**Kick-off: talking companion robot for desk and dashboard**

A young consumer brand wants a small talking companion that sits on a desk or a car dashboard, shows an animated face, turns to whoever speaks and nods. It sells mostly as a gift, so it has to look finished from the front and the sides. We make it under contract, 20,000 a year. The brand will pay us at most 30 US dollars each, to sell at 99.

**What it must do**
- Turn at least 80° to each side, and nod at least 12° down and 18° up, at 60°/s or faster. Hold a pose silently.
- Carry a 10 g clip-on accessory on its crown.
- Show a lit picture at least 38 mm wide.
- Hear and answer speech, glow in colour from the body, connect by Wi-Fi and know its position by satellite.

**Limits**
- No taller than 125 mm in any pose. Moving, it stays within a 90 mm circle, its lead aside. At most 240 g.
- It runs from the user's USB-C cable at 5 V and at most 10 W. Turning must not drag that cable.
- It works in a cabin from −20 to 70 °C, on roads with 3 g bumps.
- It survives a 30 N sideways push on the crown.
- It stays put on a dashboard, yet the owner can take it off without tools.
- No screws in sight from the front or the sides.

**Who makes it**
The factory has injection presses, a stamping room, CNC milling and turning, die casting and board assembly. Suppliers nearby do sheet bending, rubber, plating, painting, die cutting, springs, extrusion, glass and gears.

Please come back with a layout, the main trade-offs and a check against every line above.

**Design reasoning**

**What the dashboard and the user's hand ask**

At a height of about 110 mm, the 30 N push makes 30 × 0.11 = 3.3 N·m at the table. That sizes neck, bearing and foot. In normal use the motors see far less: the head, about 75 g with its centre some 3 mm off the nod axis, asks 0.075 × 9.81 × 3 = 2.2 mN·m. Tilted 20°, the 10 g accessory, with its centre at the crown, adds 0.8. The worst is a 3 g bump fore and aft, 3.2 g with gravity, when the accessory's full 23 mm lever counts: 3.2 × (2.2 + 2.3) = 14 mN·m.

**1. No battery.** A common lithium cell is rated to about 60 °C, below the hot cabin, and a 45 g cell would take 210 g to 255 g, over the limit. The robot lives on its lead.

**2. The whole body turns on a low foot.** If only the neck turned, the head's fourteen wires would cross the pan joint. With the body turning, only the four supply cores do, and the user's cable stays still.

**3. The pan motor hangs in the body, shaft down.** Its can is 19 mm tall. In the foot it would lift the same body by some 16 mm, to about 129 mm with the head up. In the body it stands beside the loudspeaker, and the shaft is keyed into the foot, so the body drives itself round.

**4. Two identical geared steppers, no encoders.** Hobby servos have torque to spare but hold a pose only under power, and they hum. The 24BYJ48 stepper holds by gear friction with its coils off. Using one motor twice and homing on moulded stops also serves the 30 dollar price. Each gives 25 mN·m at low step rates against the 14 above. At 75°/s I estimate only 5 mN·m, against 3 for pan and 3.5 for nod, still to be tested.

**5. A ball bearing for pan.** A plain plastic ring would carry about 1.8 N at 12 mm radius; at a friction of 0.25 that is 5.4 mN·m, more than the motor gives at speed. A thin 6704 bearing, 20 × 27 × 4 mm, takes weight, tipping and lifting. Its outer ring is held in the bowl. Its inner ring is clamped by a glass-filled PBT retainer, with three M2 screws into a 1.5 mm steel plate in the foot. A push thus runs through screws and steel plate into the adhesive pad.

**6. The supply crosses as a flat spiral.** A slip ring would allow endless turning, which nobody asked for, and costs more. The cores lie in a drum above the bearing for 600°, and wind 90° tighter or looser. Stops at 92° protect them.

**7. The nod motor rides in the head.** A pushrod from the body would compete with the harness for the neck's bore and add play. The motor's shaft is keyed into an arm on the neck and carries torque only. The push puts 30 × 24 = 720 N·mm of tipping on this joint. An 8.4 mm journal and a 3 mm steel pin in an acetal bush, about 17.5 mm apart, take it as a couple of 41 N. The 30 N along the axis goes into end faces on the arm.

**8. The nod axis lies 5.5 mm ahead of the pan axis.** On the pan axis the chin would touch the cone at 13°, which leaves little room for a stop beyond the required 12°. Moved forward, the head nods 15° down, and at the stop, half a degree further, the chin still clears by about 0.75 mm.

**9. A stiff neck on one side.** The arm is 3.5 mm thick and about 13.4 mm wide where it meets its knee. The push gives 30 × 40 / (13.4 × 3.5² / 6) = 44 MPa there, and I estimate about 60 MPa in the knee itself, still to be tested. PC-ABS yields near 50 MPa when cool and lower when hot, so the neck is PA6-GF30, painted. A curved shield on it closes the slot that the head needs for nodding.

**10. A body stacked by three screws.** Bowl, light band, trim ring and cone are clamped by three 25 mm screws from below. The chassis columns end 0.15 mm short of the cone, so the screws always draw the visible seams tight. The band is diffusing PC in front of a ring board with colour LEDs, and carries 76 shallow flutes.

**11. The face hides the head's screws.** A 1.9 inch panel, lit over 42.7 × 22.7 mm, sits behind a smoked window. Three long screws join front shell, carrier and rear shell under that window. Snap hooks would save them, but the screws also clamp the carrier that bears the loads.

**12. Sound and radio.** Two microphones on the main board listen through silicone elbows behind 1 mm holes. The loudspeaker fires down through the bowl, with a closed cup behind it. The positioning antenna faces up in the cone, and the Wi-Fi antenna starts 17.7 mm above the plated ring.

**13. Power and heat.** Two motors (0.4 A), amplifier (0.3 A), lights (0.4 A) and the 3.3 V converter (about 0.44 A) add up to 1.54 A, or 7.7 W. Air enters under the bowl and leaves behind the neck. Near 70 °C the robot has to shed load: from 60 °C in the head the nod rests and the backlight dims, and from 70 °C in the body pan and lights rest.

**How the pieces are made**

- At 20,000 a year, thirteen plastic pieces are injection moulded. At an assumed 5,000 dollars a tool that is 3.25 dollars a robot in the first year. They need draft, outer shells mostly 1.7 to 1.8 mm thick and bosses cored up to show faces.
- Bowl, cone, chassis, foot, carrier and head shells: PC-ABS, for the heat. The bowl's bearing seat is swaged hot under the ring.
- Trim ring: ABS, chrome plated. Gates of ring and band lie on the faces that meet, each facing a notch in its neighbour.
- Cone: one slide carries both microphone pins.
- Foot plate: stamped and tapped. Microphone elbows: pressed silicone. Pad, gaskets and window tape: die-cut foam.
- Bought: motors, bearing, display, loudspeaker, radio and GPS modules, Wi-Fi antenna, pigtail, pin, cable clip, connectors and 23 screws.

**Order of assembly and service**

1. Lay the pigtail's grip in the foot, pass its plug up through it and add the steel plate.
2. Swage the bearing into the bowl, set it on the foot and screw down the retainer.
3. Fit the loudspeaker; lay the spiral; add chassis with motor, then LED ring, microphone elbows and main board.
4. Plug in, then stack band and trim ring.
5. Build cone, neck and head as one unit. Its harness and antenna lead have a turn of slack, so they are plugged in with the unit standing beside the body.
6. Drive the three long screws through holes in the foot.
7. Test, then bond the window and stick on the pad.

For service, the pad comes off and the same three screws open the body. The head opens only after its window is prised off.

**Check against the brief**

- Turn and nod: met, 90° each way, 15° down, 20° up.
- Speed: 75°/s intended; to be tested.
- Silent hold, also in bumps: to be tested; it rests on gear friction.
- 10 g accessory: torque met at low speed; full speed, and its grip on the smooth crown, to be tested.
- Picture: met, 42.7 mm wide.
- Speech, light, Wi-Fi, positioning: all provided; reception and sound to be tested.
- Height: met, about 113.4 mm with the head fully up.
- Circle: met, about 80 mm, set by the edge of the face.
- Mass: about 210 g estimated; to be weighed.
- Supply: met, 7.7 W by the sum above; the user's cable stays still.
- −20 to 70 °C: missed at the hot end, where motion, lights and display shut down in turn. Cold running to be tested. Before release body and head must make less heat or shed more, and every part, display and motors first, needs a rating above the temperature that then remains in full use, which may cost money and mass.
- 3 g bumps: missed during a fast nod, which can lose steps; the nod motor has to change, as explained below. For a fast pan, the load from the turning mass's offset from its axis has yet to be worked out.
- 30 N push: to be tested; the neck's knee, the pan bearing and its seat, the screws and the pad are the doubtful places. So are the nod's gears and stops: with the body turned aside, the push puts 30 × 24 = 720 mN·m on them. With the body facing ahead, a push above the nod axis puts 30 × 5.5 = 165 mN·m on the pan's gears. The strength of both must be worked out, and a slipping clutch added if the gears can't yield unharmed.
- Staying put and removal: stretch-release pad with a pull tab; to be tested.
- Hidden screws: met; the long ones enter from below or under the window, and all others lie inside.
- 30 dollars: not costed; parts, tools and labour have to be priced before release. The shared motor, homing on stops and the spiral serve it.

Still open: a bump during a fast move can cost steps, and only homing again puts that right. A 3 g bump can ask 14 mN·m of a nod motor that gives about 5 at speed, and by the same sum 1 g still asks 6.4, so the controller, which so far only homes on the stops, must also home the robot by itself after any fast move during which the motion sensor on its main board reports a bump. It homes at low step rates, where the motor's 25 mN·m exceed the 14. How small a bump has to count is to be tested. Homing restores the pose but doesn't meet the brief: the nod needs a motor that gives more than 14 mN·m at speed, unless the brand agrees to the homing, which we have yet to ask.

Weak spots I accept: the pan joint has no seal, only the bearing's shields and the overlap of bowl and foot. A worn pan bearing means a new bowl. The model doesn't yet include a stronger nod motor, nor the changes that the heat requires before release: it still has the body, head and parts that fall short there.

design.py (build123d, millimetres) builds the pieces and their assembly, and ends with product, the parts list, where each made piece names the folder of its shop programs. Its other words: bodies: what moves as one, the first standing still; joins: how the copies of a body hold; joints: a tree, each at 0 in the pose drawn; cables: drawn only; order: each copy with the way it comes from, and how far; show: about six seconds of the product at work; yearly: how many are made in a year; spec: the ratings, loads, sizes and flows of such a product; drives: what moves each axis; tools: tool points with their payload. Part 1 of 2:

FILE: design.py
"""A talking companion robot: the body pans on its foot, the head nods on its neck."""
import functools
import math

from build123d import *


DRAFT = 0.6  # hidden bosses and ribs
LEAN = math.tan(math.radians(DRAFT))
SCREW, SHORT, MEDIUM, LONG = 2, 6, 8, 25  # thread-forming screws and their lengths
PILOT, CLEAR, HEAD_ROOM, BOSS = 1.6, 2.3, 4.4, 4.2

# Geared stepper 24BYJ48, on both axes
CAN, CAN_H, CAN_OFFSET = 24, 19, 7
EAR_PITCH, EAR_W, EAR_T, EAR_HOLE = 31, 6, 0.8, 2.5
COLLAR, COLLAR_H = 9, 1.5
SHAFT, SHAFT_L, FLATS, FLATS_L = 5, 10, 3, 6
COVER_W, COVER_OUT, LEAD_DOWN = 12.6, 14.5, 4
SOCKET_PLAY, CRUSH_R, CRUSH = 0.25, 0.4, 0.05  # the shaft's socket, and how far each rib is crushed

# Foot and pan bearing
FOOT_R, FOOT_EDGE, FOOT_TOP, DOME_R, DOME_ROUND = 25.6, 2, 3.5, 17.8, 108
PAD_R, PAD_T, TAB_ANGLE, TAB_W, TAB_R = 25.4, 1, 50, 8, 31  # the pad and its pull tab
BALLAST_R, BALLAST_T, BALLAST_FLAT, BALLAST_CENTRE = 18, 1.5, 17, 5.4
HUB_R, HUB_TOP, HUB_FLAT = 3.8, 7, 3.1
BEARING_BORE, BEARING_D, BEARING_W, BEARING_Z, INNER_LAND, OUTER_LAND = 20, 27, 4, 4.7, 10.9, 12.6  # 6704
FLANGE_R, FLANGE_T, JOURNAL_Z = 12.2, 1, 4.8
FOOT_SCREW_R, FOOT_SCREW_ANGLES, FOOT_SCREW_Z = 6.9, (45, 165, 285), 7.1
PAN, PAN_OVERRUN, LUG_HALF, STOP_R, STOP_W, STOP_TOP = 90, 2, 7, 16.6, 2, 4.9
DRIVER_HOLE = 4.1  # in the foot, under each long screw
BEARING_TOP = BEARING_Z + BEARING_W
FLANGE_TOP = BEARING_TOP + FLANGE_T

# Supply lead: it enters the fixed foot, rises beside the hub and crosses the pan joint as a flat spiral
SUPPLY_D, JACKET_D, LANE_W, LANE_END, RISER_Y = 1.4, 2.5, 2.4, 7.2, 5.7
WAY_ANGLE, WAY_R, WAY_W, WAY_D = 105, 6.35, 6.6, 3.5  # through foot and retainer; it passes the lead's plug
GRIP_Y, GRIP_W, GRIP_L, GRIP_T, GRIP_NECK, GRIP_END, HOOD_W, HOOD_TOP = 18.1, 8, 3.5, 1.2, 4.2, 31, 10.6, 3.2
DRUM_R, DRUM_TOP, DRUM_GAP, SPIRAL_R, SPIRAL_ANGLES, SPIRAL_Z = 13.4, 11.5, 6.8, (7, 12.2), (180, 780), 10.6
USB_W, USB_H, USB_L, USB_AT, USB_ANGLE = 12, 6.5, 18, (7, 39.5), 20  # the lead's moulded USB-C socket

# Body: bowl, fluted band, trim ring and cone
WALL = 1.7
BODY_R, BOWL_Z, BOWL_ROUND = 34.25, 3.7, 7.7
BAND_Z, TRIM_Z, CONE_Z, CONE_TOP = 12.8, 23.1, 25.3, 57
CONE_R, CONE_ANGLE, CONE_ROUND = 29.5, 22.4, 1.5
SHOULDER_T = 2.1  # the cone's top, which carries the neck
SLOPE = math.tan(math.radians(CONE_ANGLE))
CONE_WALL = WALL / math.cos(math.radians(CONE_ANGLE))
SEAM = 0.15  # chamfer on each edge of a seam
FLUTES, FLUTE_R, FLUTE_DEPTH, FLUTE_TOP = 76, 2.8, 0.35, 21
MIC_HOLE, MIC_Z, MIC_PITCH = 1, 29.5, 29.4
SEAT_R, RIM_Z, CHANNEL_R, CHANNEL_Z = 15, 3.9, 18.2, 5.2  # the bearing's seat, and the channel that the foot's stop runs in
VENTS, VENT_W, INLET_VENT, OUTLET_VENT = 9, 1.2, (23.5, 5.5, 60), (12.5, 3.8, 100)  # at the back: radius, length and spread of the slots
BAND_LIP_R, BAND_LIP_Z, RIB_T = 31.4, 11.7, 0.9
CONE_LIP_R, CONE_LIP_Z, LIP_T, KEY_W = 26.5, 21.9, 1.2, 2
PIN_GATE_R, RELIEF_W, RELIEF_D = 28.6, 2.2, 0.5  # band and trim ring are gated on the faces that meet
TIE_R, TIE_ANGLES, TIE_Z = 22.7, (-90, 42, 138), 6.5  # the three long screws

# Chassis and what it carries
DECK_Z, DECK_TOP, DECK_R = 12.5, 14, 30.9
DECK_SCREW_R, DECK_SCREW_ANGLES, SPIGOT_H = 23, (21, 165), 0.5
COLUMN_GAP = 0.15  # the columns end short of the cone, so the long screws always draw band and trim ring tight
PAN_FACE = DECK_Z - EAR_T
MAIN_Z, MAIN_T, MAIN_R = 33, 1.2, 23.5
POST_R, POST_ANGLES = 20.5, (-12, 62, 192)
LED_IN, LED_T, LED_SOCKET_ANGLE = 25.8, 1, 212
MIC_R, BOOT_Z, BOOT_IN, BOOT_W, BOOT_SQUEEZE, DUCT = 20.5, 27.3, 18.2, 5.2, 0.4, 1.6
BOOT_LIP, BOOT_LIP_H = 0.55, 1.5
SPEAKER_ANGLE, SPEAKER_R, SPEAKER_L, SPEAKER_W = -17, 22.8, 24, 15
SPEAKER_SEAT, SPEAKER_Z, SPEAKER_RIM, SPEAKER_H, SPEAKER_LAND, GASKET_T = 7.6, 8.3, 1.8, 3.8, 1.6, 1
CUP_R, CUP_L, CUP_W, CUP_TOP = 20.3, 12.4, 7.2, 21
LEAD_ANGLE, LEAD_D = -135, 0.7
SLOT_R, SLOT_W, SUPPLY_SLOT, SPEAKER_SLOT = 22.3, 3, 118, -75  # where the supply's and the loudspeaker's leads pass the deck

# Neck
NECK_R, NECK_Z = 8, 53.6
NECK_BORE, NECK_SCREW_R, NECK_SCREW_ANGLES = 6.3, 5.8, (180, 55, -55)
NOD_Y, NOD_Z = -5.5, 86  # near the head's centre of mass, and so the chin clears the cone
NOD_DOWN, NOD_UP, NOD_OVERRUN, SLOT_OVERRUN = 15, 20, 0.5, 2
SHIELD_R, SHIELD_T, SHIELD_HALF, SHIELD_ANGLES = 21.9, 1.3, 9.8, (-23, 73)
ARM_X, ARM_TOP, ARM_FRONT, ARM_HEEL, KNEE_R, KNEE_ANGLES = (-12.2, -8.7), 11, 6, 8, 17.6, (-15, 18)
EYE_R, EYE_X, THRUST_R, JOURNAL, JOURNAL_END = 4.3, (-20.5, -8.25), 5.2, 8.4, -5.8
PIN, PIN_L, PIN_X, PIN_RIDGES = 3, 10, -15.3, 3.2

# Head, about its own centre; its outline is a superellipse
HEAD_Z, HEAD_A, HEAD_C, FULLNESS = 85.2, 32.8, 24.75, 2.5
FACE_Y, SEAM_Y, BACK_Y, SEAM_GAP = -25.7, -16.2, 24, 0.1
BACK_FULL_X, BACK_FULL_Z, BEZEL_ROUND, HEAD_DRAFT = 2.3, 2.8, 3.6, 1
HEAD_WALL, REBATE, REBATE_DEPTH, SLOT_PLAY = 1.8, 0.95, 1.6, 0.6
WINDOW_A, WINDOW_C, WINDOW_T, TAPE_T = 28.7, 20.75, 1.2, 0.5
RECESS_Y = FACE_Y + WINDOW_T + TAPE_T
MASK_Y = RECESS_Y + 1.3  # back of the wall that frames the lit area
LCD_W, LCD_H, LCD_T, LIT_W, LIT_H = 49.7, 25.8, 1.8, 42.7, 22.7  # 1.9 inch panel, 320 x 170
LCD_X = 1.95  # the glass is longer at the flex's end, so it lies off the middle and the lit area on it
PLATE_Y, PLATE_BACK = -20.2, -18.7  # the carrier
HEAD_SCREWS, HEAD_SCREW_Y, COLUMN_Y = ((3, 18.3), (-17, -16.2), (17, -16.2)), -22.2, -9.5
GATE_X, GATE_W = 13, 4  # the rear shell's gate, on the seam's face under the head
HEAD_PILOT_Y = -3.5  # the rear shell's bosses are bored clear as far as here
CHEEK_X, BUSH_X, BUSH_D, BUSH_CAP, MOTOR_TILT = (-8, -4), (-25.7, -23.3), 6, 1, 25
LOW_RIB_Z = -11.6  # the carrier's lower cross rib, which the lower nod stop runs into
ADAPTER_Y, ADAPTER_T, ADAPTER_X, ADAPTER_H = -14.6, 1, (0, 28), (-13.4, 15.6)
ADAPTER_SCREWS = ((22.6, 10.7), (22.6, -9.7))
RISE = NOD_Z - HEAD_Z

# JST SH plugs, 1 mm pitch: ways, x, y and angle on their board, and whether on its underside
SOCKET_D, SOCKET_H, PLUG_H = 2.9, 4.25, 6.3
MAIN_SOCKETS = {"head": (14, -4, -9.7, 180, False), "power": (4, -16.5, 2, 90, True), "pan": (5, 17, 4.5, 90, True), "light": (3, -3, -11, 0, True), "speaker": (2, 11.5, -9.7, 180, False)}
ADAPTER_SOCKETS = {"display": (8, 16.8, 0.25, 90, False), "drive": (6, 16.8, -10.55, 90, False), "nod": (5, 8, 10.6, 0, False)}
RADIO_AT, RADIO_W, RADIO_H, RADIO_PLUG = (-8.8, 4), 15.4, 2.4, (-4.5, 6.1)
COAX, COAX_TOP, COAX_GRIP, COAX_TAIL, COAX_Z = 1.4, 1.65, 0.55, 2.7, 0.7  # the radio module's MHF III (W.FL) socket, and its plug on the antenna's lead
GPS_AT, GPS_W, GPS_H = (8.6, 3), 16, 6.4
FLEX_AT = (25.1, 0)
CLIP_W, CLIP_T, CLIP_HOOK, CLIP_ROOM, CLIP_AT = 10, 0.8, 2.2, (3.5, 1.9), (0.8, 78.9)  # on the back of the nod stepper
AERIAL_Z, AERIAL_ANGLES, AERIAL_T = (43, 50), (65, 135), 0.2

BOTTOM = (Align.CENTER, Align.CENTER, Align.MIN)


def polar(radius, angle):
    return radius * math.cos(math.radians(angle)), radius * math.sin(math.radians(angle))


def circle_of(radius, angles):
    return [polar(radius, angle) for angle in angles]


def cone_r(z):
    """Radius of the body's sloping outside at a height."""
    return CONE_R - SLOPE * (z - CONE_Z)


def upright(y):
    """A plane across the head whose sketch axes are x and z; its normal points to the face."""
    return Plane.XZ.offset(-y)


def pins(places, d, root, tip, plane=Plane.XY, mode=Mode.ADD, draft=DRAFT):
    """Bosses or holes of diameter d at the tip, which widen toward the root by the draft."""
    wide, length = d / 2 + abs(tip - root) * math.tan(math.radians(draft)), abs(tip - root)
    with Locations(plane.offset(min(root, tip))), Locations(*places):
        if draft:
            Cone(*((wide, d / 2) if root < tip else (d / 2, wide)), length, align=BOTTOM, mode=mode)
        else:
            Cylinder(d / 2, length, align=BOTTOM, mode=mode)


def holes(places, d, mouth, end, plane=Plane.XY, draft=0):
    pins(places, d, mouth, end, plane, Mode.SUBTRACT, draft)


def pilots(places, mouth, end, plane=Plane.XY, mode=Mode.SUBTRACT):
    """Pilot holes for the 2 mm screws, with a lead-in; they have their size 3 mm in."""
    pins(places, PILOT - 2 * LEAN * (abs(end - mouth) - 3), mouth, end, plane, mode)
    pins(places, PILOT, mouth, mouth + math.copysign(0.4, end - mouth), plane, mode, draft=35)


def section(*points, rounds=()):
    """Half a section in radius and height; rounds: (number of a corner, radius)."""
    with BuildSketch() as outline:
        Polygon(*points, align=None)
        for corner, radius in rounds:
            fillet(outline.vertices().sort_by_distance(points[corner])[0], radius)
    return Plane.XZ * outline.sketch


def double_d(play):
    """The stepper's shaft across its flats."""
    with BuildSketch() as outline:
        Circle(SHAFT / 2 + play)
        Rectangle(2 * SHAFT, FLATS + play, mode=Mode.INTERSECT)
    return outline.sketch


def shaft_socket(depth):
    """Socket for the 24BYJ48 shaft, down from its mouth. Four crush ribs grip the flats; along them the shaft floats."""
    with BuildPart() as socket:
        extrude(double_d(SOCKET_PLAY), -depth)
        with GridLocations(2.4, FLATS + 2 * (CRUSH_R - CRUSH), 2, 2):
            Cylinder(CRUSH_R, 2 * depth, mode=Mode.SUBTRACT)
        extrude(double_d(SOCKET_PLAY + 0.5), -0.7, taper=35)
    return socket.part


def sector(inner, outer, start, end):
    """A piece of a ring, between two angles."""
    with BuildSketch() as outline:
        with BuildLine():
            for radius in (inner, outer):
                CenterArc((0, 0), radius, start, end - start)
            for angle in (start, end):
                Line(polar(inner, angle), polar(outer, angle))
        make_face()
    return outline.sketch


def vents(radius, length, spread):
    """A fan of slots at the back."""
    with BuildSketch() as outline:
        with PolarLocations(radius, VENTS, 90 - spread / 2, spread, endpoint=True):
            SlotOverall(length, VENT_W)
    return outline.sketch


def oblong(a, c):
    """The head's rounded oblong with bowed sides, 2a wide and 2c high."""
    turns = [polar(1, 360 * k / 32) for k in range(32)]
    reach = [(abs(u) ** FULLNESS + abs(v) ** FULLNESS) ** (-1 / FULLNESS) for u, v in turns]
    points = [(a * r * v, -c * r * u) for r, (u, v) in zip(reach, turns)]
    return Face(Wire([Edge.make_spline(points, periodic=True, parameters=list(range(33)))]))


def neck_bore():
    """The cable way through the neck, between its three screw bosses."""
    with BuildSketch() as outline:
        Circle(NECK_BORE)
        with Locations(*circle_of(NECK_SCREW_R, NECK_SCREW_ANGLES)):
            Circle(BOSS / 2, mode=Mode.SUBTRACT)
        fillet([v for v in outline.vertices() if abs(math.hypot(v.X, v.Y) - NECK_BORE) < 0.01 and abs(v.Y) > 0.01], 0.6)
    return outline.sketch


SPEAKER_PLANE = Plane.XY.rotated((0, 0, SPEAKER_ANGLE))
SPEAKER_LEADS = SPEAKER_PLANE.location * Pos(SPEAKER_R, (SPEAKER_W - SPEAKER_L) / 2, SPEAKER_Z + SPEAKER_RIM + LEAD_D / 2 + 0.05) * Rot(0, 0, LEAD_ANGLE)
NOD_PLANE = Plane((0, NOD_Y, NOD_Z), x_dir=(0, 1, 0), z_dir=(1, 0, 0))
CARRIER_NOD_PLANE = Plane((0, NOD_Y, RISE), x_dir=(0, 1, 0), z_dir=(1, 0, 0))
PAN_EARS = [(side * EAR_PITCH / 2, CAN_OFFSET) for side in (-1, 1)]
NOD_EARS = [tuple(Vector(polar(CAN_OFFSET, MOTOR_TILT)) + Vector(polar(EAR_PITCH / 2, MOTOR_TILT + turn)))[:2] for turn in (90, -90)]
MIC_ANGLES = [side * math.degrees(math.asin(MIC_PITCH / 2 / (cone_r(MIC_Z) - CONE_WALL))) - 90 for side in (1, -1)]
TIES = circle_of(TIE_R, TIE_ANGLES)
POSTS = circle_of(POST_R, POST_ANGLES)
DECK_SCREWS = circle_of(DECK_SCREW_R, DECK_SCREW_ANGLES)
FOOT_SCREWS = circle_of(FOOT_SCREW_R, FOOT_SCREW_ANGLES)
NECK_SCREWS = circle_of(NECK_SCREW_R, NECK_SCREW_ANGLES)
LED_SOCKET = (3, *polar(DECK_SCREW_R, LED_SOCKET_ANGLE), LED_SOCKET_ANGLE + 90, False)


# ---------------------------------------------------------------- foot

def lead_way():
    with BuildSketch() as outline:
        with Locations(polar(WAY_R, WAY_ANGLE)):
            RectangleRounded(WAY_D, WAY_W, 0.8, rotation=WAY_ANGLE)
    return outline.sketch


def grip_outline(play, start=GRIP_Y):
    """The flat end of the lead's moulded grip: a T, so that a pull stays in the foot."""
    with BuildSketch() as outline:
        with Locations((0, start)):
            RectangleRounded(GRIP_W + 2 * play, GRIP_Y + GRIP_L + play - start, 0.5, align=(Align.CENTER, Align.MIN))
            Rectangle(GRIP_NECK + 2 * play, FOOT_R + 0.5 - start, align=(Align.CENTER, Align.MIN))
    return outline.sketch


def hub_outline(play):
    """The foot's hub, whose flat clocks the retainer."""
    with BuildSketch() as outline:
        Circle(HUB_R + play)
        with Locations((0, -HUB_FLAT - play)):
            Rectangle(2 * HUB_R, HUB_R, align=(Align.CENTER, Align.MAX), mode=Mode.SUBTRACT)
    return outline.sketch


def ballast_outline(play):
    with BuildSketch() as outline:
        Circle(BALLAST_R + play)
        with Locations((0, -BALLAST_FLAT - play)):
            Rectangle(BALLAST_R, 2, align=(Align.CENTER, Align.MAX), mode=Mode.SUBTRACT)
    return outline.sketch


def make_foot():
    ceiling, shoulder, travel = PAD_T + BALLAST_T, BEARING_BORE / 2 - 0.2, PAN + PAN_OVERRUN + LUG_HALF
    with BuildPart() as foot:
        with BuildSketch(Plane.XZ):
            with BuildLine():
                Polyline((DOME_R, FOOT_TOP), (INNER_LAND + 0.1, FOOT_TOP), (INNER_LAND, BEARING_Z), (shoulder, BEARING_Z), (shoulder - 0.1, FOOT_TOP),
                         (0, FOOT_TOP), (0, PAD_T), (FOOT_R, PAD_T), (FOOT_R - 0.03, FOOT_EDGE))
                RadiusArc((FOOT_R - 0.03, FOOT_EDGE), (DOME_R, FOOT_TOP), -DOME_ROUND)  # the domed top
            make_face()
        revolve(axis=Axis.Z)
        fillet([e for e in foot.edges() if abs(e.center().Z - FOOT_EDGE) < 0.01], 0.3)
        extrude(Pos(0, 0, FOOT_TOP) * hub_outline(0), HUB_TOP - FOOT_TOP, taper=DRAFT)
        chamfer(foot.edges().group_by(Axis.Z)[-1], 0.3)
        extrude(Pos(0, 0, FOOT_TOP) * sector(STOP_R - STOP_W / 2, STOP_R + STOP_W / 2, travel - 90, 270 - travel), STOP_TOP - FOOT_TOP)  # its ends are the pan stops
        with BuildSketch(Plane.XY.offset(PAD_T)):  # hood over the lead's grip
            with Locations((0, FOOT_R)):
                Rectangle(HOOD_W, 2 * (FOOT_R - STOP_R))
            Circle(FOOT_R - 0.1, mode=Mode.INTERSECT)
        extrude(amount=HOOD_TOP - PAD_T)
        extrude(Pos(0, 0, PAD_T) * ballast_outline(0.15), BALLAST_T, mode=Mode.SUBTRACT)
        extrude(Pos(0, 0, PAD_T) * grip_outline(0.1, BALLAST_R - 1), GRIP_T, mode=Mode.SUBTRACT)
        with BuildSketch(Plane.XY.offset(ceiling)):  # the lead rises here
            add(lead_way())
            with Locations((0, shoulder - 0.15)):
                RectangleRounded(LANE_W, shoulder - RISER_Y, 0.8, align=(Align.CENTER, Align.MAX))
        extrude(amount=FOOT_TOP - ceiling, mode=Mode.SUBTRACT)
        add(Pos(0, 0, HUB_TOP) * shaft_socket(HUB_TOP), mode=Mode.SUBTRACT)
        holes(FOOT_SCREWS, CLEAR, ceiling, FOOT_TOP)
        holes(TIES, DRIVER_HOLE, PAD_T, FOOT_TOP)
    return foot.part


def ballast_blank():
    with BuildSketch() as outline:
        add(ballast_outline(0))
        with Locations((0, BALLAST_R)):  # the lead lies in this slot
            SlotCenterToCenter(2 * (BALLAST_R - LANE_END), LANE_W, rotation=90, mode=Mode.SUBTRACT)
    return outline.sketch


def make_ballast():  # the foot's steel plate: it takes the retainer's screws, so a push on the robot goes straight into the pad
    with BuildPart() as ballast:
        extrude(ballast_blank(), BALLAST_T)
        holes([(0, 0)], BALLAST_CENTRE, 0, BALLAST_T)
        holes(FOOT_SCREWS, SCREW, 0, BALLAST_T)  # tapped M2
    return ballast.part


def pad_outline():
    with BuildSketch() as outline:
        Circle(PAD_R)
        with Locations(polar(PAD_R - 5, TAB_ANGLE)):
            SlotOverall(2 * (TAB_R - PAD_R + 5), TAB_W, rotation=TAB_ANGLE)
    return outline.sketch


def make_pad():  # pulled by its tab it stretches and lets go, so the robot needn't be levered off
    with BuildPart() as pad:
        extrude(pad_outline(), PAD_T)
    return pad.part


def make_retainer():  # clamps the bearing's inner ring on the foot; its top is the floor under the lead's spiral
    journal, roof, well = BEARING_BORE / 2 - 0.02, FLANGE_TOP - 1.2, HEAD_ROOM - 0.1
    with BuildPart() as retainer:
        revolve(section((0, JOURNAL_Z), (journal - 0.4, JOURNAL_Z), (journal, JOURNAL_Z + 0.5), (journal, BEARING_TOP), (INNER_LAND, BEARING_TOP),
                        (INNER_LAND + 0.2, BEARING_TOP + 0.15), (FLANGE_R, BEARING_TOP + 0.15), (FLANGE_R, FLANGE_TOP), (0, FLANGE_TOP)), Axis.Z)
        with BuildPart(mode=Mode.SUBTRACT):  # cored from below, between the screws
            pocket = section((HUB_R + 1.3, JOURNAL_Z), (journal - 1.3, JOURNAL_Z), (journal - 1.4, roof), (HUB_R + 1.4, roof))
            revolve(Rot(0, 0, FOOT_SCREW_ANGLES[1]) * pocket, Axis.Z, 240)
            holes(FOOT_SCREWS, well + 2.2, roof, JOURNAL_Z, draft=1)
        extrude(Pos(0, 0, FLANGE_TOP) * hub_outline(0.05), JOURNAL_Z - FLANGE_TOP, taper=-DRAFT, mode=Mode.SUBTRACT)
        extrude(Pos(0, 0, JOURNAL_Z) * hub_outline(0.4), 0.4, taper=40, mode=Mode.SUBTRACT)
        extrude(Pos(0, 0, FLANGE_TOP) * lead_way(), JOURNAL_Z - FLANGE_TOP, taper=-DRAFT, mode=Mode.SUBTRACT)
        holes(FOOT_SCREWS, well, FLANGE_TOP, FOOT_SCREW_Z)
        holes(FOOT_SCREWS, CLEAR, JOURNAL_Z, FOOT_SCREW_Z)
    return retainer.part


# ---------------------------------------------------------------- body

def bowl_line(inset):
    """The bowl's underside and side, so far inside its outer face."""
    return [(SEAT_R - 0.5, CHANNEL_Z + inset), (CHANNEL_R + inset / 2, CHANNEL_Z + inset), (CHANNEL_R + 1 + inset / 2, BOWL_Z + inset),
            (BODY_R - 0.2 - inset, BOWL_Z + inset), (BODY_R - inset, BAND_Z - SEAM)]


def bowl_room(inset, top):
    return section(*bowl_line(inset), (BODY_R - inset, top), (SEAT_R - 0.5, top), rounds=[(3, BOWL_ROUND - inset)])


GRILLE = [(SPEAKER_R + 1, 2.6 * k) for k in range(-3, 4)]
SEAT_BORE = BEARING_D / 2  # seat of a 6704 bearing: its draft makes it a press of 0.08 at the top


def make_bowl(swaged=True):
    """As moulded, the rim of the bearing's seat stands straight; a hot punch then turns it in under the outer ring."""
    under = BOWL_Z + 0.5
    stock = (BEARING_Z - RIM_Z) * (SEAT_BORE ** 2 - OUTER_LAND ** 2) / (SEAT_R ** 2 - SEAT_BORE ** 2)
    rim = ([(SEAT_BORE, BEARING_Z), (OUTER_LAND, BEARING_Z), (OUTER_LAND, RIM_Z), (SEAT_R - 0.03, RIM_Z)] if swaged else
           [(SEAT_BORE, BEARING_Z), (SEAT_BORE + 0.02, RIM_Z - stock + 0.3), (SEAT_BORE + 0.2, RIM_Z - stock), (SEAT_R - 0.04, RIM_Z - stock)])
    with BuildPart() as bowl:
        # what stands on the floor
        pins(TIES, HEAD_ROOM + 2.4, under, TIE_Z + WALL)
        pins(TIES, BOSS + 0.6, TIE_Z, DECK_Z)
        pins(DECK_SCREWS, BOSS + 0.2, under, DECK_Z + SPIGOT_H)
        with BuildSketch(SPEAKER_PLANE.offset(under)):  # loudspeaker pocket
            with Locations((SPEAKER_R, 0)):
                SlotOverall(SPEAKER_L + 2.7, SPEAKER_W + 2.7, rotation=90)
        extrude(amount=SPEAKER_Z + SPEAKER_RIM - 0.4 - under, taper=1)
        for grow, level in ((0.3, SPEAKER_SEAT), (-3, under)):
            with BuildSketch(SPEAKER_PLANE.offset(level)):
                with Locations((SPEAKER_R, 0)):
                    SlotOverall(SPEAKER_L + grow, SPEAKER_W + grow, rotation=90)
            extrude(amount=6, taper=-1, mode=Mode.SUBTRACT)
        with BuildSketch(Plane.XY.offset(BAND_Z)):  # key for the band
            with Locations((0, BAND_LIP_R + 1)):
                Rectangle(RIB_T, 2)
        extrude(amount=under - BAND_Z, taper=-DRAFT)
        revolve(bowl_room(WALL / 2, DECK_TOP), Axis.Z, mode=Mode.INTERSECT)
        # the shell
        revolve(section(*bowl_line(0), (BODY_R - SEAM, BAND_Z), (BODY_R - WALL, BAND_Z), *bowl_line(WALL)[-2::-1],
                        rounds=[(3, BOWL_ROUND), (7, BOWL_ROUND - WALL)]), Axis.Z)
        # the bearing's seat, and over it the drum that the lead's spiral lies in
        revolve(section(*rim, (SEAT_R, CHANNEL_Z), (SEAT_R, CHANNEL_Z + WALL), (DRUM_R + 1.2, DRUM_TOP), (DRUM_R + 0.05, DRUM_TOP), (DRUM_R, FLANGE_TOP),
                        (OUTER_LAND, FLANGE_TOP), (OUTER_LAND, BEARING_TOP), (SEAT_BORE - BEARING_W * LEAN, BEARING_TOP)), Axis.Z)
        with Locations((0, DRUM_R, FLANGE_TOP)):
            Box(DRUM_GAP, 4, DRUM_TOP - FLANGE_TOP, align=BOTTOM, mode=Mode.SUBTRACT)
        extrude(Pos(0, 0, RIM_Z) * sector(SEAT_R - 0.3, CHANNEL_R + 1, -90 - LUG_HALF, -90 + LUG_HALF), CHANNEL_Z + 0.2 - RIM_Z)  # meets the foot's stops
        holes(TIES, HEAD_ROOM, BOWL_Z, TIE_Z, draft=DRAFT)
        holes(TIES, CLEAR, DECK_Z, TIE_Z, draft=DRAFT)
        pilots(DECK_SCREWS, DECK_Z + SPIGOT_H, BOWL_Z + WALL)
        with BuildSketch(SPEAKER_PLANE.offset(BOWL_Z)):  # sound slots
            for at in GRILLE:
                with Locations(at):
                    SlotOverall(7 if abs(at[1]) < 6 else 5.4, 1.4)
        extrude(amount=SPEAKER_SEAT - BOWL_Z, mode=Mode.SUBTRACT)
        extrude(Pos(0, 0, BOWL_Z) * vents(*INLET_VENT), WALL + 0.5, mode=Mode.SUBTRACT)
    return bowl.part


BAND_KNEE = CONE_Z - (BODY_R - CONE_R) / SLOPE
STACK_BORE = CONE_LIP_R + LIP_T + 0.2


def key_way(z, height):
    """Notch for the cone's key, at the back."""
    with Locations((0, STACK_BORE, z)):
        Box(KEY_W + 0.2, 1.2, height, align=BOTTOM, mode=Mode.SUBTRACT)


def gate_relief(side, z):
    """Notch in a face that clears its neighbour's gate mark."""
    with Locations((side * STACK_BORE, 0, z)):
        Box(2 * (PIN_GATE_R - STACK_BORE) + RELIEF_W - 0.4, RELIEF_W, 2 * RELIEF_D, mode=Mode.SUBTRACT)


def make_band():
    inner_knee = CONE_Z - (BAND_LIP_R - 0.1 + CONE_WALL - CONE_R) / SLOPE
    shelf, lip = TRIM_Z - 1.4, BODY_R - WALL - 0.15
    run = Vector(cone_r(FLUTE_TOP) - BODY_R + FLUTE_DEPTH, 0, FLUTE_TOP - BAND_KNEE).normalized()
    axis = Vector(cone_r(FLUTE_TOP), 0, FLUTE_TOP) + Vector(run.Z, 0, -run.X) * FLUTE_R
    with BuildPart() as band:
        revolve(section((BAND_LIP_R, BAND_LIP_Z), (lip - 0.2, BAND_LIP_Z), (lip, BAND_LIP_Z + 0.3), (lip, BAND_Z), (BODY_R - SEAM, BAND_Z), (BODY_R, BAND_Z + SEAM),
                        (BODY_R - 0.02, BAND_KNEE + 0.05), (cone_r(TRIM_Z - SEAM), TRIM_Z - SEAM), (cone_r(TRIM_Z) - SEAM, TRIM_Z), (STACK_BORE, TRIM_Z),
                        (STACK_BORE, shelf), (cone_r(shelf) - CONE_WALL, shelf), (BAND_LIP_R - 0.1, inner_knee)), Axis.Z)
        with PolarLocations(0, FLUTES, start_angle=180 / FLUTES), Locations(Plane(axis - run * 3.5, x_dir=(0, -1, 0), z_dir=run)):
            Cylinder(FLUTE_R, 14, mode=Mode.SUBTRACT)  # each flute runs out under the trim ring
        with Locations((0, BODY_R - WALL, BAND_LIP_Z)):  # the lip is keyed on the bowl's rib
            Box(RIB_T + 0.2, 6, BAND_Z - BAND_LIP_Z, align=BOTTOM, mode=Mode.SUBTRACT)
        key_way(shelf, TRIM_Z - shelf)
        gate_relief(1, TRIM_Z)
    return band.part


def make_trim_ring():
    height = CONE_Z - TRIM_Z
    with BuildPart() as ring:
        revolve(section((STACK_BORE, 0), (cone_r(TRIM_Z), 0), (cone_r(CONE_Z), height), (STACK_BORE, height)), Axis.Z)
        chamfer(ring.edges().filter_by(GeomType.CIRCLE), SEAM / 2)
        key_way(0, height)
        gate_relief(-1, 0)
    return ring.part


CONE_FLOOR = NECK_Z - 1.5


def mic_pins(reach=CONE_R):
    """The two microphone holes, which run straight back."""
    with BuildPart() as both:
        pins([(side * MIC_PITCH / 2, MIC_Z) for side in (-1, 1)], MIC_HOLE, reach, MIC_R - 0.5, Plane.XZ, draft=0)
    return both.part


def make_cone():
    under, socket, lip = CONE_TOP - SHOULDER_T, NECK_R + 0.12, CONE_LIP_R + LIP_T
    knee = CONE_Z + (CONE_R - CONE_WALL - CONE_LIP_R) / SLOPE
    with BuildPart() as cone:
        pins(TIES, BOSS, CONE_TOP - 12, CONE_Z)  # screw bosses, cored up to the wall
        for angle in TIE_ANGLES:
            with BuildSketch(Plane.XY.rotated((0, 0, angle)).offset(CONE_Z)):
                with Locations((TIE_R + 3, 0)):
                    Rectangle(4, RIB_T)
            extrude(amount=10, taper=-DRAFT)
        pilots(TIES, CONE_Z, CONE_Z + 14)
        revolve(section((0, CONE_Z), (CONE_LIP_R + 0.5, CONE_Z), (CONE_LIP_R + 0.5, knee), (cone_r(under) - CONE_WALL / 2, under), (0, under)), Axis.Z, mode=Mode.INTERSECT)
        revolve(section((CONE_R - SEAM, CONE_Z), (cone_r(CONE_Z + SEAM), CONE_Z + SEAM), (cone_r(CONE_TOP), CONE_TOP), (socket + 0.35, CONE_TOP), (socket + 0.05, CONE_TOP - 0.3),
                        (socket, NECK_Z), (0, NECK_Z), (0, CONE_FLOOR), (socket + 1.4, CONE_FLOOR), (socket + 1.5, under), (cone_r(under) - CONE_WALL, under),
                        (CONE_LIP_R, knee), (CONE_LIP_R + 0.07, CONE_LIP_Z), (lip - 0.2, CONE_LIP_Z), (lip - 0.04, CONE_LIP_Z + 0.3), (lip, CONE_Z),
                        rounds=[(2, CONE_ROUND), (8, 0.8), (10, 0.6)]), Axis.Z)
        with Locations((0, lip, CONE_LIP_Z + 0.5)):  # key for ring and band
            Box(KEY_W, 1.4, CONE_Z - CONE_LIP_Z - 0.5, align=BOTTOM)
        extrude(Pos(0, 0, CONE_FLOOR) * neck_bore(), NECK_Z - CONE_FLOOR, mode=Mode.SUBTRACT)
        holes(NECK_SCREWS, CLEAR - 0.1, CONE_FLOOR, NECK_Z)
        extrude(Pos(0, 0, under) * vents(*OUTLET_VENT), SHOULDER_T, mode=Mode.SUBTRACT)  # behind the neck, under the head
        add(mic_pins(), mode=Mode.SUBTRACT)
    return cone.part


def make_chassis():
    wall, rim = 1.2, SPEAKER_Z + SPEAKER_RIM
    tower = (MIC_R + 0.3, 0)
    with BuildPart() as chassis:
        with BuildSketch(Plane.XY.offset(DECK_Z)):
            Circle(DECK_R)
            with Locations((0, CAN_OFFSET)):  # the can is a pilot in the deck
                Circle(CAN / 2 + 0.1, mode=Mode.SUBTRACT)
                with Locations((0, COVER_OUT - 2.4)):
                    RectangleRounded(COVER_W + 1, 10, 1.5, mode=Mode.SUBTRACT)
            with Locations(*DECK_SCREWS):
                Circle(CLEAR / 2, mode=Mode.SUBTRACT)
            for angle in (SUPPLY_SLOT, SPEAKER_SLOT):  # open to the rim: the deck comes down over the two leads
                with Locations(polar(DECK_R, angle)):
                    SlotCenterToCenter(2 * (DECK_R - SLOT_R + 0.6), SLOT_W, rotation=angle, mode=Mode.SUBTRACT)
        extrude(amount=DECK_TOP - DECK_Z)
        holes(DECK_SCREWS, BOSS + 0.4, DECK_Z, DECK_Z + SPIGOT_H, draft=15)  # the bowl's bosses locate the deck here
        pins(TIES, BOSS + 0.2, DECK_TOP, CONE_Z - COLUMN_GAP)
        pins(PAN_EARS, BOSS, DECK_TOP, PAN_FACE + MEDIUM + 0.8)
        pins(POSTS, BOSS, DECK_TOP, MAIN_Z)
        # the loudspeaker's back cup
        with BuildSketch(SPEAKER_PLANE.offset(DECK_TOP)):
            with Locations((CUP_R, 0)):
                SlotOverall(CUP_L + 2 * wall, CUP_W + 2 * wall, rotation=90)
        extrude(amount=CUP_TOP - DECK_TOP, taper=1)
        with BuildSketch(SPEAKER_PLANE.offset(DECK_Z)):
            with Locations((SPEAKER_R, 0)):
                SlotOverall(SPEAKER_L - 0.2, SPEAKER_W - 0.2, rotation=90)
                SlotOverall(SPEAKER_L - 0.2 - 2 * wall, SPEAKER_W - 0.2 - 2 * wall, rotation=90, mode=Mode.SUBTRACT)
        extrude(amount=rim - DECK_Z)
        with BuildSketch(SPEAKER_PLANE.offset(DECK_Z)):
            with Locations((CUP_R, 0)):
                SlotOverall(CUP_L, CUP_W, rotation=90)
        extrude(amount=CUP_TOP - wall - DECK_Z, taper=1, mode=Mode.SUBTRACT)
        with Locations(SPEAKER_LEADS * Pos(SPEAKER_W / 2 - wall / 2, 0, 0)):  # a notch in the clamping ring closes round the two leads
            Box(3 * wall, 2 * LEAD_D + 0.2, LEAD_D + 0.1, mode=Mode.SUBTRACT)
        # seats of the microphone boots
        for angle in MIC_ANGLES:
            plane = Plane.XY.rotated((0, 0, angle))
            with BuildSketch(plane.offset(DECK_TOP)):
                with Locations(tower):
                    RectangleRounded(7.8, BOOT_W + 2.6, 1)
            extrude(amount=BOOT_Z + 2.5 - DECK_TOP, taper=DRAFT)
            with BuildSketch(plane.offset(DECK_Z)):
                with Locations(tower):
                    RectangleRounded(5.4, BOOT_W - 0.8, 0.6)
            extrude(amount=BOOT_Z - wall - DECK_Z, taper=DRAFT, mode=Mode.SUBTRACT)
            with Locations(plane.offset(BOOT_Z)), Locations((BOOT_IN + 4, 0)):
                Box(8, BOOT_W, 3, align=BOTTOM, mode=Mode.SUBTRACT)
        holes(TIES, CLEAR, DECK_Z, CONE_Z, draft=DRAFT)
        pilots(PAN_EARS, DECK_Z, PAN_FACE + MEDIUM + 0.8)
        pilots(POSTS, MAIN_Z, MAIN_Z - SHORT)
        holes(POSTS, 2, DECK_Z, MAIN_Z - SHORT - wall, draft=DRAFT)
    return chassis.part


def boot_duct():
    with BuildPart() as duct:
        pins([(0, 0)], DUCT, CONE_R, MIC_R - DUCT / 2, Plane((0, 0, MIC_Z), z_dir=(1, 0, 0)), draft=0)
    return duct.part


def make_mic_boot():  # an elbow from the hole in the cone up to the microphone's port; only a thin lip presses on the board
    lip, nose = MAIN_Z + BOOT_SQUEEZE, CONE_WALL - BOOT_SQUEEZE
    top = lip - BOOT_LIP_H
    with BuildPart() as boot:
        revolve(section((0, BOOT_Z), (cone_r(MIC_Z - 1.3) - nose, BOOT_Z), (cone_r(MIC_Z - 1.3) - nose, MIC_Z - 1.3), (cone_r(top) - nose, top), (0, top)), Axis.Z)
        with Locations((BOOT_IN + 6, 0, BOOT_Z)):
            Box(12, BOOT_W, top - BOOT_Z, align=BOTTOM, mode=Mode.INTERSECT)
        pins([(MIC_R, 0)], DUCT + 0.2 + 2 * BOOT_LIP, top, lip, draft=3)
        holes([(MIC_R, 0)], DUCT + 0.2, lip, MIC_Z - DUCT / 2 - 0.1)
        add(boot_duct(), mode=Mode.SUBTRACT)
    return boot.part


def make_speaker_gasket():
    with BuildPart() as gasket:
        with BuildSketch():
            SlotOverall(SPEAKER_L, SPEAKER_W, rotation=90)
            SlotOverall(SPEAKER_L - 2 * SPEAKER_LAND, SPEAKER_W - 2 * SPEAKER_LAND, rotation=90, mode=Mode.SUBTRACT)
        extrude(amount=GASKET_T)
    return gasket.part


# ---------------------------------------------------------------- neck

ARM = [(-ARM_FRONT, -SHIELD_R), (ARM_HEEL, -SHIELD_R), (THRUST_R + 0.4, 2), (-2, ARM_TOP), (-ARM_FRONT, ARM_TOP)]  # about the nod axis
NOD_AXIS = Axis((0, NOD_Y, NOD_Z), (1, 0, 0))


def about_nod(points, start, end):
    """A section in x and radius, swept round the nod axis between two angles from straight down."""
    with BuildPart() as swept:
        with BuildSketch(Plane(NOD_AXIS.position, x_dir=(1, 0, 0), z_dir=(0, *polar(1, start)))):
            Polygon(*points, align=None)
        revolve(axis=NOD_AXIS, revolution_arc=end - start)
    return swept.part


def neck_core():
    """The room of the core pin: cable way and pilot holes."""
    with BuildPart() as core:
        extrude(Pos(0, 0, NECK_Z) * neck_bore(), NOD_Z - 13 - NECK_Z, taper=DRAFT)
        pilots(NECK_SCREWS, NECK_Z, NECK_Z + MEDIUM, mode=Mode.ADD)
    return core.part


def make_neck():
    inner, crown = SHIELD_R - SHIELD_T, 0.12
    with BuildPart() as neck:
        revolve(section((0, NECK_Z), (NECK_R - 0.3, NECK_Z), (NECK_R, NECK_Z + 0.3), (NECK_R, NOD_Z - 14), (0, NOD_Z - 14)), Axis.Z)
        holes([(0, 0)], 2 * inner + SHIELD_T, -2 * NECK_R, 2 * NECK_R, NOD_PLANE)
        # the shield that closes the head's slot
        add(about_nod([(-SHIELD_HALF, inner + crown), (0, inner), (SHIELD_HALF, inner + crown),
                       (SHIELD_HALF, SHIELD_R - crown), (0, SHIELD_R), (-SHIELD_HALF, SHIELD_R - crown)], *SHIELD_ANGLES))
        for angle, way in zip(SHIELD_ANGLES, (1, -1)):  # draft on its two ends
            with BuildSketch(Plane(NOD_AXIS.position, x_dir=(1, 0, 0), z_dir=(0, *polar(1, angle - 90))).offset(inner - 0.5)):
                Polygon(*((x, -way * y) for x, y in ((-11, -1), (11, -1), (11, 0.16), (0, 0.02), (-11, 0.16))[::-way]), align=None)
            extrude(amount=SHIELD_T + 1, dir=(0, *polar(1, angle - 90)), mode=Mode.SUBTRACT)
        # the arm, whose front edge is the nod stop
        with BuildPart():
            with BuildSketch(NOD_PLANE.offset(ARM_X[0])):
                Polygon(*ARM, align=None)
                fillet(vertices().group_by(Axis.Y)[-1], 1)
                Circle(SHIELD_R - 0.5, mode=Mode.INTERSECT)
            extrude(amount=ARM_X[1] - ARM_X[0] + 0.1)
        # a deep knee leads the arm's moment into the tube, and a buttress stands under the eye
        add(about_nod([(ARM_X[1] - 1, KNEE_R - 1.2), (ARM_X[1], KNEE_R - 1.2), (ARM_X[1] + 0.3, KNEE_R - 0.3), (ARM_X[1] + 0.9, KNEE_R), (-5, KNEE_R + 0.1),
                       (-0.3, inner - 0.6), (0, inner + 0.1), (0, inner + 0.6), (ARM_X[1] - 1, inner + 0.6)], *KNEE_ANGLES))
        with BuildSketch(upright(NOD_Y)):
            Polygon((ARM_X[0] + 0.1, NOD_Z - 3.5), (ARM_X[0] - 3, NOD_Z - 3.5), (ARM_X[0] + 0.1, NOD_Z - inner), align=None)
        extrude(amount=1.2, both=True)
        pins([(0, 0)], 2 * EYE_R - 0.3, ARM_X[0], EYE_X[0], NOD_PLANE, draft=1)
        # the head's main journal and its thrust face: they take the head's loads, and the stepper's shaft only the torque
        pins([(0, 0)], 2 * THRUST_R, ARM_X[1], EYE_X[1], NOD_PLANE, draft=0)
        pins([(0, 0)], JOURNAL, EYE_X[1], JOURNAL_END - 0.3, NOD_PLANE, draft=0)
        pins([(0, 0)], JOURNAL - 0.6, JOURNAL_END - 0.3, JOURNAL_END, NOD_PLANE, draft=44)
        holes([(0, 0)], SHAFT + 2 * SOCKET_PLAY + 0.6, JOURNAL_END, EYE_X[1], NOD_PLANE, draft=1)
        add(NOD_PLANE.location * Pos(0, 0, EYE_X[1]) * Rot(0, 0, 90) * shaft_socket(FLATS_L + 0.2), mode=Mode.SUBTRACT)
        holes([(0, 0)], PIN, EYE_X[0], PIN_X, NOD_PLANE)  # the ridges of the ISO 8741 grooved pin bite here
        holes([(0, 0)], PIN, EYE_X[0], EYE_X[0] + 0.3, NOD_PLANE, draft=45)
        add(neck_core(), mode=Mode.SUBTRACT)
    return neck.part


# ---------------------------------------------------------------- head

@functools.cache
def skull(inset):
    """The egg behind the seam, so far inside its outer face."""
    depth, lean, sections = BACK_Y - inset - SEAM_Y, math.tan(math.radians(HEAD_DRAFT)), []
    for step in range(17):
        u = math.sin(math.radians(88.5 * step / 16))
        a, c = ((half - inset - lean * u * depth) * (1 - u ** full) ** (1 / full) for half, full in ((HEAD_A, BACK_FULL_X), (HEAD_C, BACK_FULL_Z)))
        sections.append(upright(SEAM_Y + u * depth) * oblong(a, c))
    with BuildPart() as egg:
        loft(sections)
    return egg.part


@functools.cache
def brow(inset, front):
    """The bezel's rounded outside ahead of the seam, so far inside its outer face, as far as y = front."""
    back, sections = SEAM_Y - SEAM_GAP, []
    last = math.asin((back - front) / (back - FACE_Y))
    for step in range(9):
        turn = last * step / 8
        drop = inset + (BEZEL_ROUND - 0.2) * (1 - math.cos(turn)) + 0.2 * math.sin(turn)
        sections.append(upright(back + (FACE_Y - back) * math.sin(turn)) * oblong(HEAD_A - drop, HEAD_C - drop))
    with BuildPart() as bezel:
        loft(sections)
    return bezel.part


def collar(a, c, y0, y1, taper):
    """An oblong 2a x 2c at y0 that narrows by taper on each side up to y1."""
    with BuildPart() as piece:
        loft([upright(y0) * oblong(a, c), upright(y1) * oblong(a - taper, c - taper)], ruled=True)
    return piece.part


def outward(x, z):
    """The direction in which the head's wall is nearest."""
    return math.degrees(math.atan2(2.2 * z, x))


def neck_slot():
    """What the neck sweeps in the rear shell, with its play; it is open toward the seam."""
    half = NECK_R + SLOT_PLAY
    down = Plane(CARRIER_NOD_PLANE.origin, x_dir=(1, 0, 0), z_dir=(0, *polar(1, NOD_UP + SLOT_OVERRUN - 90)))
    with BuildPart() as slot:
        with BuildSketch(down.offset(12)):
            with BuildLine():
                ThreePointArc((-half, NOD_Y), (0, NOD_Y - half), (half, NOD_Y))
                Polyline((half, NOD_Y), (half + 1.8, 26), (-half - 1.8, 26), (-half, NOD_Y))
            make_face()
        extrude(amount=22)
    return slot.part


@functools.cache
def rear_room():
    """The inside of the rear shell, with its rebate, round its three screw bosses."""
    with BuildPart() as room:
        add(skull(HEAD_WALL))
        add(collar(HEAD_A - REBATE + 0.02, HEAD_C - REBATE + 0.02, SEAM_Y - 1, SEAM_Y + REBATE_DEPTH, 0.06))
        with BuildPart(mode=Mode.SUBTRACT):  # they are cored right up to the wall, and a thin rib fills the wedge where they run into it
            pins(HEAD_SCREWS, BOSS - 0.2, -BACK_Y, -COLUMN_Y, Plane.XZ)
            with BuildSketch(upright(HEAD_PILOT_Y + 1)):
                for x, z in HEAD_SCREWS:
                    with Locations((x, z)):
                        Rectangle(7, RIB_T, rotation=outward(x, z), align=(Align.MIN, Align.CENTER))
            extrude(amount=-12, taper=-DRAFT)
            holes(HEAD_SCREWS, CLEAR - 0.15, -COLUMN_Y, -HEAD_PILOT_Y, Plane.XZ, draft=DRAFT)
            pilots(HEAD_SCREWS, -HEAD_PILOT_Y, -16, Plane.XZ)
        with BuildSketch(upright(NOD_Y - 2)):  # a rib behind the nod bush keeps it in its seat
            with Locations((BUSH_X[0] - BUSH_CAP - 0.25, RISE)):
                Rectangle(10, 0.95, align=(Align.MAX, Align.CENTER))
        extrude(amount=-BACK_Y, taper=-DRAFT, mode=Mode.SUBTRACT)
    return room.part


def make_rear_shell():
    with BuildPart() as shell:
        add(skull(0))
        add(rear_room(), mode=Mode.SUBTRACT)
        add(neck_slot(), mode=Mode.SUBTRACT)
    return shell.part


def make_bezel():
    back, lip = SEAM_Y - SEAM_GAP, REBATE + 0.08
    with BuildPart() as bezel:
        add(brow(0, FACE_Y))
        with Locations((GATE_X, back, -HEAD_C)):  # clears the rear shell's gate mark
            Box(GATE_W + 0.6, 2 * (RELIEF_D - SEAM_GAP), 8, mode=Mode.SUBTRACT)
        add(collar(HEAD_A - lip, HEAD_C - lip, back - RELIEF_D, SEAM_Y + REBATE_DEPTH - 0.2, 0.08))  # lip
        with Locations((0, back, -HEAD_C)):  # it is left out where the neck comes up to it
            Box(2 * SHIELD_HALF + 1, REBATE_DEPTH, 8, align=(Align.CENTER, Align.MIN, Align.CENTER), mode=Mode.SUBTRACT)
        with BuildPart(mode=Mode.SUBTRACT):  # the inside
            loft([upright(y) * oblong(HEAD_A - inset, HEAD_C - inset) for y, inset in
                  ((SEAM_Y + REBATE_DEPTH, HEAD_WALL + 0.2), (back - 1, HEAD_WALL + 0.3), (PLATE_Y - 0.8, HEAD_WALL + 0.5), (MASK_Y, HEAD_WALL + 1.1))], ruled=True)
        with BuildPart():  # seats of the screws, each tied to the wall by a thin rib
            for x, z in HEAD_SCREWS:
                with BuildSketch(upright(PLATE_Y)):
                    with Locations((x, z)):
                        Circle(HEAD_ROOM / 2 + 0.8)
                        Rectangle(7, RIB_T, rotation=outward(x, z), align=(Align.MIN, Align.CENTER))
                extrude(amount=PLATE_Y - MASK_Y + 0.3)
            add(collar(HEAD_A - 1.4, HEAD_C - 1.4, PLATE_Y + 0.1, MASK_Y - 0.4, 0.8), mode=Mode.INTERSECT)
        with BuildSketch(upright(MASK_Y)):  # room for the display's corners
            with Locations((LCD_X, 0)):
                RectangleRounded(LCD_W + 0.6, LCD_H + 0.4, 0.7)
        extrude(amount=MASK_Y - SEAM_Y, taper=-DRAFT, mode=Mode.SUBTRACT)
        add(collar(WINDOW_A + 0.17, WINDOW_C + 0.17, FACE_Y - 1, RECESS_Y, 0.06), mode=Mode.SUBTRACT)  # the window's recess
        with BuildSketch(upright(RECESS_Y)):
            RectangleRounded(LIT_W + 1.2, LIT_H + 0.6, 1)
        extrude(amount=RECESS_Y - MASK_Y, mode=Mode.SUBTRACT)
        holes(HEAD_SCREWS, HEAD_ROOM - 0.3, -RECESS_Y, -HEAD_SCREW_Y, Plane.XZ)
        holes(HEAD_SCREWS, CLEAR, -HEAD_SCREW_Y, -PLATE_Y, Plane.XZ)
    return bezel.part


def make_window():
    with BuildPart() as window:
        loft([Pos(0, 0, z) * oblong(WINDOW_A - inset, WINDOW_C - inset) for z, inset in ((0, 0), (WINDOW_T - 0.2, 0.03), (WINDOW_T, 0.2))], ruled=True)
    return window.part


TAPE, TAPE_NOTCH = (LIT_W + 3, LIT_H + 2.4, 1.5), 5
DISPLAY_GASKET = ((LIT_W + 5, LCD_H + 0.6, 0.6), (LIT_W + 1.4, LIT_H + 0.6, 1))


def make_window_tape():
    with BuildPart() as tape:
        with BuildSketch():
            add(oblong(WINDOW_A - 0.2, WINDOW_C - 0.2))
            RectangleRounded(*TAPE, mode=Mode.SUBTRACT)
            with Locations((WINDOW_A, 0)):  # clears the window's gate mark
                Circle(TAPE_NOTCH / 2, mode=Mode.SUBTRACT)
        extrude(amount=TAPE_T)
    return tape.part


def make_display_gasket():  # round the lit area, clear of the driver's ledge
    with BuildPart() as gasket:
        with BuildSketch():
            RectangleRounded(*DISPLAY_GASKET[0])
            RectangleRounded(*DISPLAY_GASKET[1], mode=Mode.SUBTRACT)
        extrude(amount=GASKET_T)
    return gasket.part


SEAT_Y = -13.5  # from here back the motor's cheek is flat

def motor_seat():
    """The room of the carrier's right slide: the motor's seat, its pilot bore, the journal's bore, the screw holes and the pockets."""
    front, column, (upper, lower) = SEAT_Y - NOD_Y, COLUMN_Y - NOD_Y + 0.4, NOD_EARS
    with BuildPart() as seat:
        with BuildSketch(CARRIER_NOD_PLANE.offset(CHEEK_X[1])):
            Polygon((front, -13.9), (column, -13.9), (column, -16), (17, -17), (17, 22), (column, 21), (column, 14), (front, 14), align=None)
        extrude(amount=1)
        with BuildSketch(CARRIER_NOD_PLANE.offset(CHEEK_X[1])) as pockets:
            Polygon((front + 0.5, -12), (lower[0] - 1.5, -12), (lower[0] + 0.2, lower[1] + 2.5), (upper[0] + 1.6, 13.5), (front + 0.5, 13.5), align=None)
            with Locations(*NOD_EARS):
                Circle(BOSS / 2, mode=Mode.SUBTRACT)
            Circle(COLLAR / 2 + 1.5, mode=Mode.SUBTRACT)
            Rectangle(40, 1.3, mode=Mode.SUBTRACT)
        extrude(pockets.sketch, -2.2)
        pins([(0, 0)], COLLAR + 0.1, CHEEK_X[1], CHEEK_X[1] - COLLAR_H - 0.2, CARRIER_NOD_PLANE, draft=DRAFT)
        pins([(0, 0)], JOURNAL + 0.2, CHEEK_X[1], CHEEK_X[0] - 0.4, CARRIER_NOD_PLANE, draft=0)  # runs on the neck's journal, greased
        pilots(NOD_EARS, CHEEK_X[1], CHEEK_X[0] - 0.4, CARRIER_NOD_PLANE, Mode.ADD)
    return seat.part


def bush_seat():
    """The room of the carrier's left slide: the bush's bore and spot face."""
    with BuildPart() as seat:
        pins([(0, 0)], BUSH_D, BUSH_X[0], BUSH_X[1] + 0.3, CARRIER_NOD_PLANE, draft=0)
        pins([(0, 0)], BUSH_D + 2.6, BUSH_X[0] - 1, BUSH_X[0], CARRIER_NOD_PLANE, draft=3)
    return seat.part


def cheek(outline, x0, x1, end):
    """A wall on the carrier's back: its outline about the nod axis, x0 to x1 thick at its end."""
    root = (end - PLATE_BACK) * LEAN
    with BuildPart() as wall:
        extrude(CARRIER_NOD_PLANE.offset(x0 - 1) * outline, x1 - x0 + 2)
        with BuildSketch(Plane.XY.offset(-HEAD_C)):
            Polygon((x0 - root, PLATE_BACK), (x1 + root, PLATE_BACK), (x1, end), (x0, end), align=None)
        extrude(amount=2 * HEAD_C, mode=Mode.INTERSECT)
    return wall.part


def stop_y(z, angle):
    """Where the arm's front edge lies, at a height from the nod axis, when the head has nodded down by the angle."""
    return (z * math.sin(math.radians(angle)) - ARM_FRONT) / math.cos(math.radians(angle))


def carrier_ribs():
    """Ribs that tie the two cheeks to each other and to the columns: from, to, and height above the plate."""
    bush, motor, (top, left, right) = sum(BUSH_X) / 2, CHEEK_X[0] + 1, HEAD_SCREWS
    return [((bush, 10), (-16, 15.3), 9), ((-16, 15.3), (motor, 15.3), 9), ((CHEEK_X[1] - 1, top[1]), top, 8.6), ((bush, -10), left, 8.6),
            ((bush, RISE), (motor, RISE), 6.2), ((bush, LOW_RIB_Z), (CHEEK_X[1] - 1, LOW_RIB_Z), 2.8),
            ((CHEEK_X[1] - 1, LOW_RIB_Z), (11, LOW_RIB_Z), 3.6), ((11, LOW_RIB_Z), right, 3.6)]


def make_carrier():
    base, (upper, lower), reach = PLATE_BACK - NOD_Y, NOD_EARS, BOSS / 2 + 0.1
    with BuildSketch() as motor_outline:
        Polygon((base, lower[1] - reach - 0.3), (lower[0] + reach + 0.9, lower[1] - reach), (upper[0] + reach - 0.6, upper[1] + reach), (base, upper[1] + reach + 0.2), align=None)
        fillet([v for v in motor_outline.vertices() if v.X > 0], reach)
    with BuildSketch() as bush_outline:
        Polygon((base, -12.4), (base + 9, -11.6), (5.2, -4.4), (5.2, 4.4), (base + 9, 10), (base, 10.8), align=None)
        fillet(bush_outline.vertices().group_by(Axis.X)[-1], 4)
    with BuildSketch() as stops:
        for low, high, angle in ((LOW_RIB_Z - RISE, -7.5, NOD_DOWN + NOD_OVERRUN), (6, 9.5, -NOD_UP - NOD_OVERRUN)):
            Polygon((base, low - 0.2), (stop_y(low, angle), low), (stop_y(high, angle), high), (base, high + 0.2), align=None)
    with BuildPart() as carrier:
        with BuildSketch(upright(PLATE_BACK)):
            add(oblong(HEAD_A - 2.8, HEAD_C - 2.6))
            with Locations((0, -22)):  # room for the neck's shield
                RectangleRounded(24.6, 15, 1.5, mode=Mode.SUBTRACT)
            with Locations((LCD_X + LCD_W / 2 + 4.2, 0)):  # way for the display's flex
                RectangleRounded(8, 10, 1, mode=Mode.SUBTRACT)
        extrude(amount=PLATE_BACK - PLATE_Y)
        with BuildSketch(upright(PLATE_Y)):  # ribs round the display
            with Locations((LCD_X, 0)), GridLocations(LCD_W + 1.4, 14.4, 2, 2):
                Rectangle(1, 4)
            with Locations(*((x, side * (LCD_H / 2 + 0.7)) for x in (-11, 11) for side in (-1, 1))):
                Rectangle(4, 1)
        extrude(amount=LCD_T - 0.2)
        add(cheek(motor_outline.sketch, CHEEK_X[0] + 0.1, CHEEK_X[1], NOD_Y + lower[0] + reach + 1))
        add(cheek(bush_outline.sketch, BUSH_X[0], BUSH_X[1] - 0.1, NOD_Y + 5.3))
        add(cheek(stops.sketch, ARM_X[0] + 0.2, ARM_X[0] + 2.1, NOD_Y - ARM_FRONT))
        for start, end, height in carrier_ribs():
            with BuildSketch(upright(PLATE_BACK + height)):
                add(SlotArc(Edge.make_line(start, end), 1.2, mode=Mode.PRIVATE))
            extrude(amount=height, taper=-DRAFT)
        pins(HEAD_SCREWS, BOSS + 0.2, -PLATE_BACK, -COLUMN_Y, Plane.XZ)
        pins(ADAPTER_SCREWS, BOSS, -PLATE_BACK, -ADAPTER_Y, Plane.XZ)
        pins([(ADAPTER_X[0] + 2, z) for z in (-8, 9)], 2, -PLATE_BACK, -ADAPTER_Y, Plane.XZ)
        holes(HEAD_SCREWS, CLEAR, -PLATE_Y, -COLUMN_Y, Plane.XZ, draft=DRAFT)
        pilots(ADAPTER_SCREWS, -ADAPTER_Y, -PLATE_Y, Plane.XZ)
        with BuildSketch(upright(PLATE_Y)):  # the motor cheek's root is cored from the front
            with Locations(*((sum(CHEEK_X) / 2, z) for z in (-6.6, 3.2, 13))):
                Rectangle(1.7, 8.6)
        extrude(amount=PLATE_Y - SEAT_Y + 0.8, taper=1.5, mode=Mode.SUBTRACT)
        add(motor_seat(), mode=Mode.SUBTRACT)
        add(bush_seat(), mode=Mode.SUBTRACT)
    return carrier.part


BUSH_L = EYE_X[0] - 0.15 - BUSH_X[0]


def make_bush():  # its closed end keeps the pin in
    bore, fit = PIN / 2 + 0.07, BUSH_D / 2 + 0.01
    with BuildPart() as bush:
        revolve(section((0, -BUSH_CAP), (BUSH_D / 2 + 1, -BUSH_CAP), (BUSH_D / 2 + 1, 0), (fit, 0), (fit, BUSH_L - 0.4), (fit - 0.3, BUSH_L),
                        (bore + 0.3, BUSH_L), (bore, BUSH_L - 0.3), (bore, 0), (0, 0)), Axis.Z)
        with PolarLocations(BUSH_D / 2 - 0.3, 6):  # crush ribs, 0.2 over the seat
            Cone(0.42, 0.38, BUSH_L - 0.7, align=BOTTOM)
    return bush.part


# ---------------------------------------------------------------- boards

def main_outline():
    with BuildSketch() as outline:
        Circle(MAIN_R)
        with Locations(*TIES):
            Circle(BOSS / 2 + 0.6, mode=Mode.SUBTRACT)
        with Locations(polar(MAIN_R - 0.6, SPEAKER_SLOT)):  # the loudspeaker's leads come up here
            Circle(1.5, mode=Mode.SUBTRACT)
    return outline.sketch


def led_outline():
    with BuildSketch() as outline:
        Circle(DECK_R)
        with BuildSketch(mode=Mode.SUBTRACT):
            Circle(LED_IN)
            for angle, width in (*((a, 6) for a in DECK_SCREW_ANGLES), (LED_SOCKET_ANGLE, 7.4)):
                with Locations(polar(DECK_SCREW_R + 2.2, angle)):
                    RectangleRounded(10.4, width, 2.9 if width < 7 else 1, rotation=angle, mode=Mode.SUBTRACT)
        fillet([v for v in outline.vertices() if abs(math.hypot(v.X, v.Y) - LED_IN) < 0.01 and abs(v.Y) > 0.01], 1)
    return outline.sketch


def adapter_outline():
    """Seen from behind the head: its y runs down."""
    with BuildSketch() as outline:
        with Locations((sum(ADAPTER_X) / 2, -sum(ADAPTER_H) / 2)):
            Rectangle(ADAPTER_X[1] - ADAPTER_X[0], ADAPTER_H[1] - ADAPTER_H[0])
        fillet(outline.vertices().group_by(Axis.X)[-1], 6.5)
        fillet(outline.vertices().group_by(Axis.X)[0], 1)
    return outline.sketch


ADAPTER_HOLES = [(x, -z) for x, z in ADAPTER_SCREWS]


def board(outline, thickness, screws):
    with BuildPart() as laminate:
        extrude(outline, thickness)
        holes(screws, 2.2, 0, thickness)
    return laminate.part


def make_main_board():
    with BuildPart() as main:
        add(board(main_outline(), MAIN_T, POSTS))
        holes(circle_of(MIC_R, MIC_ANGLES), 0.5, 0, MAIN_T)  # the microphones' ports
    return main.part
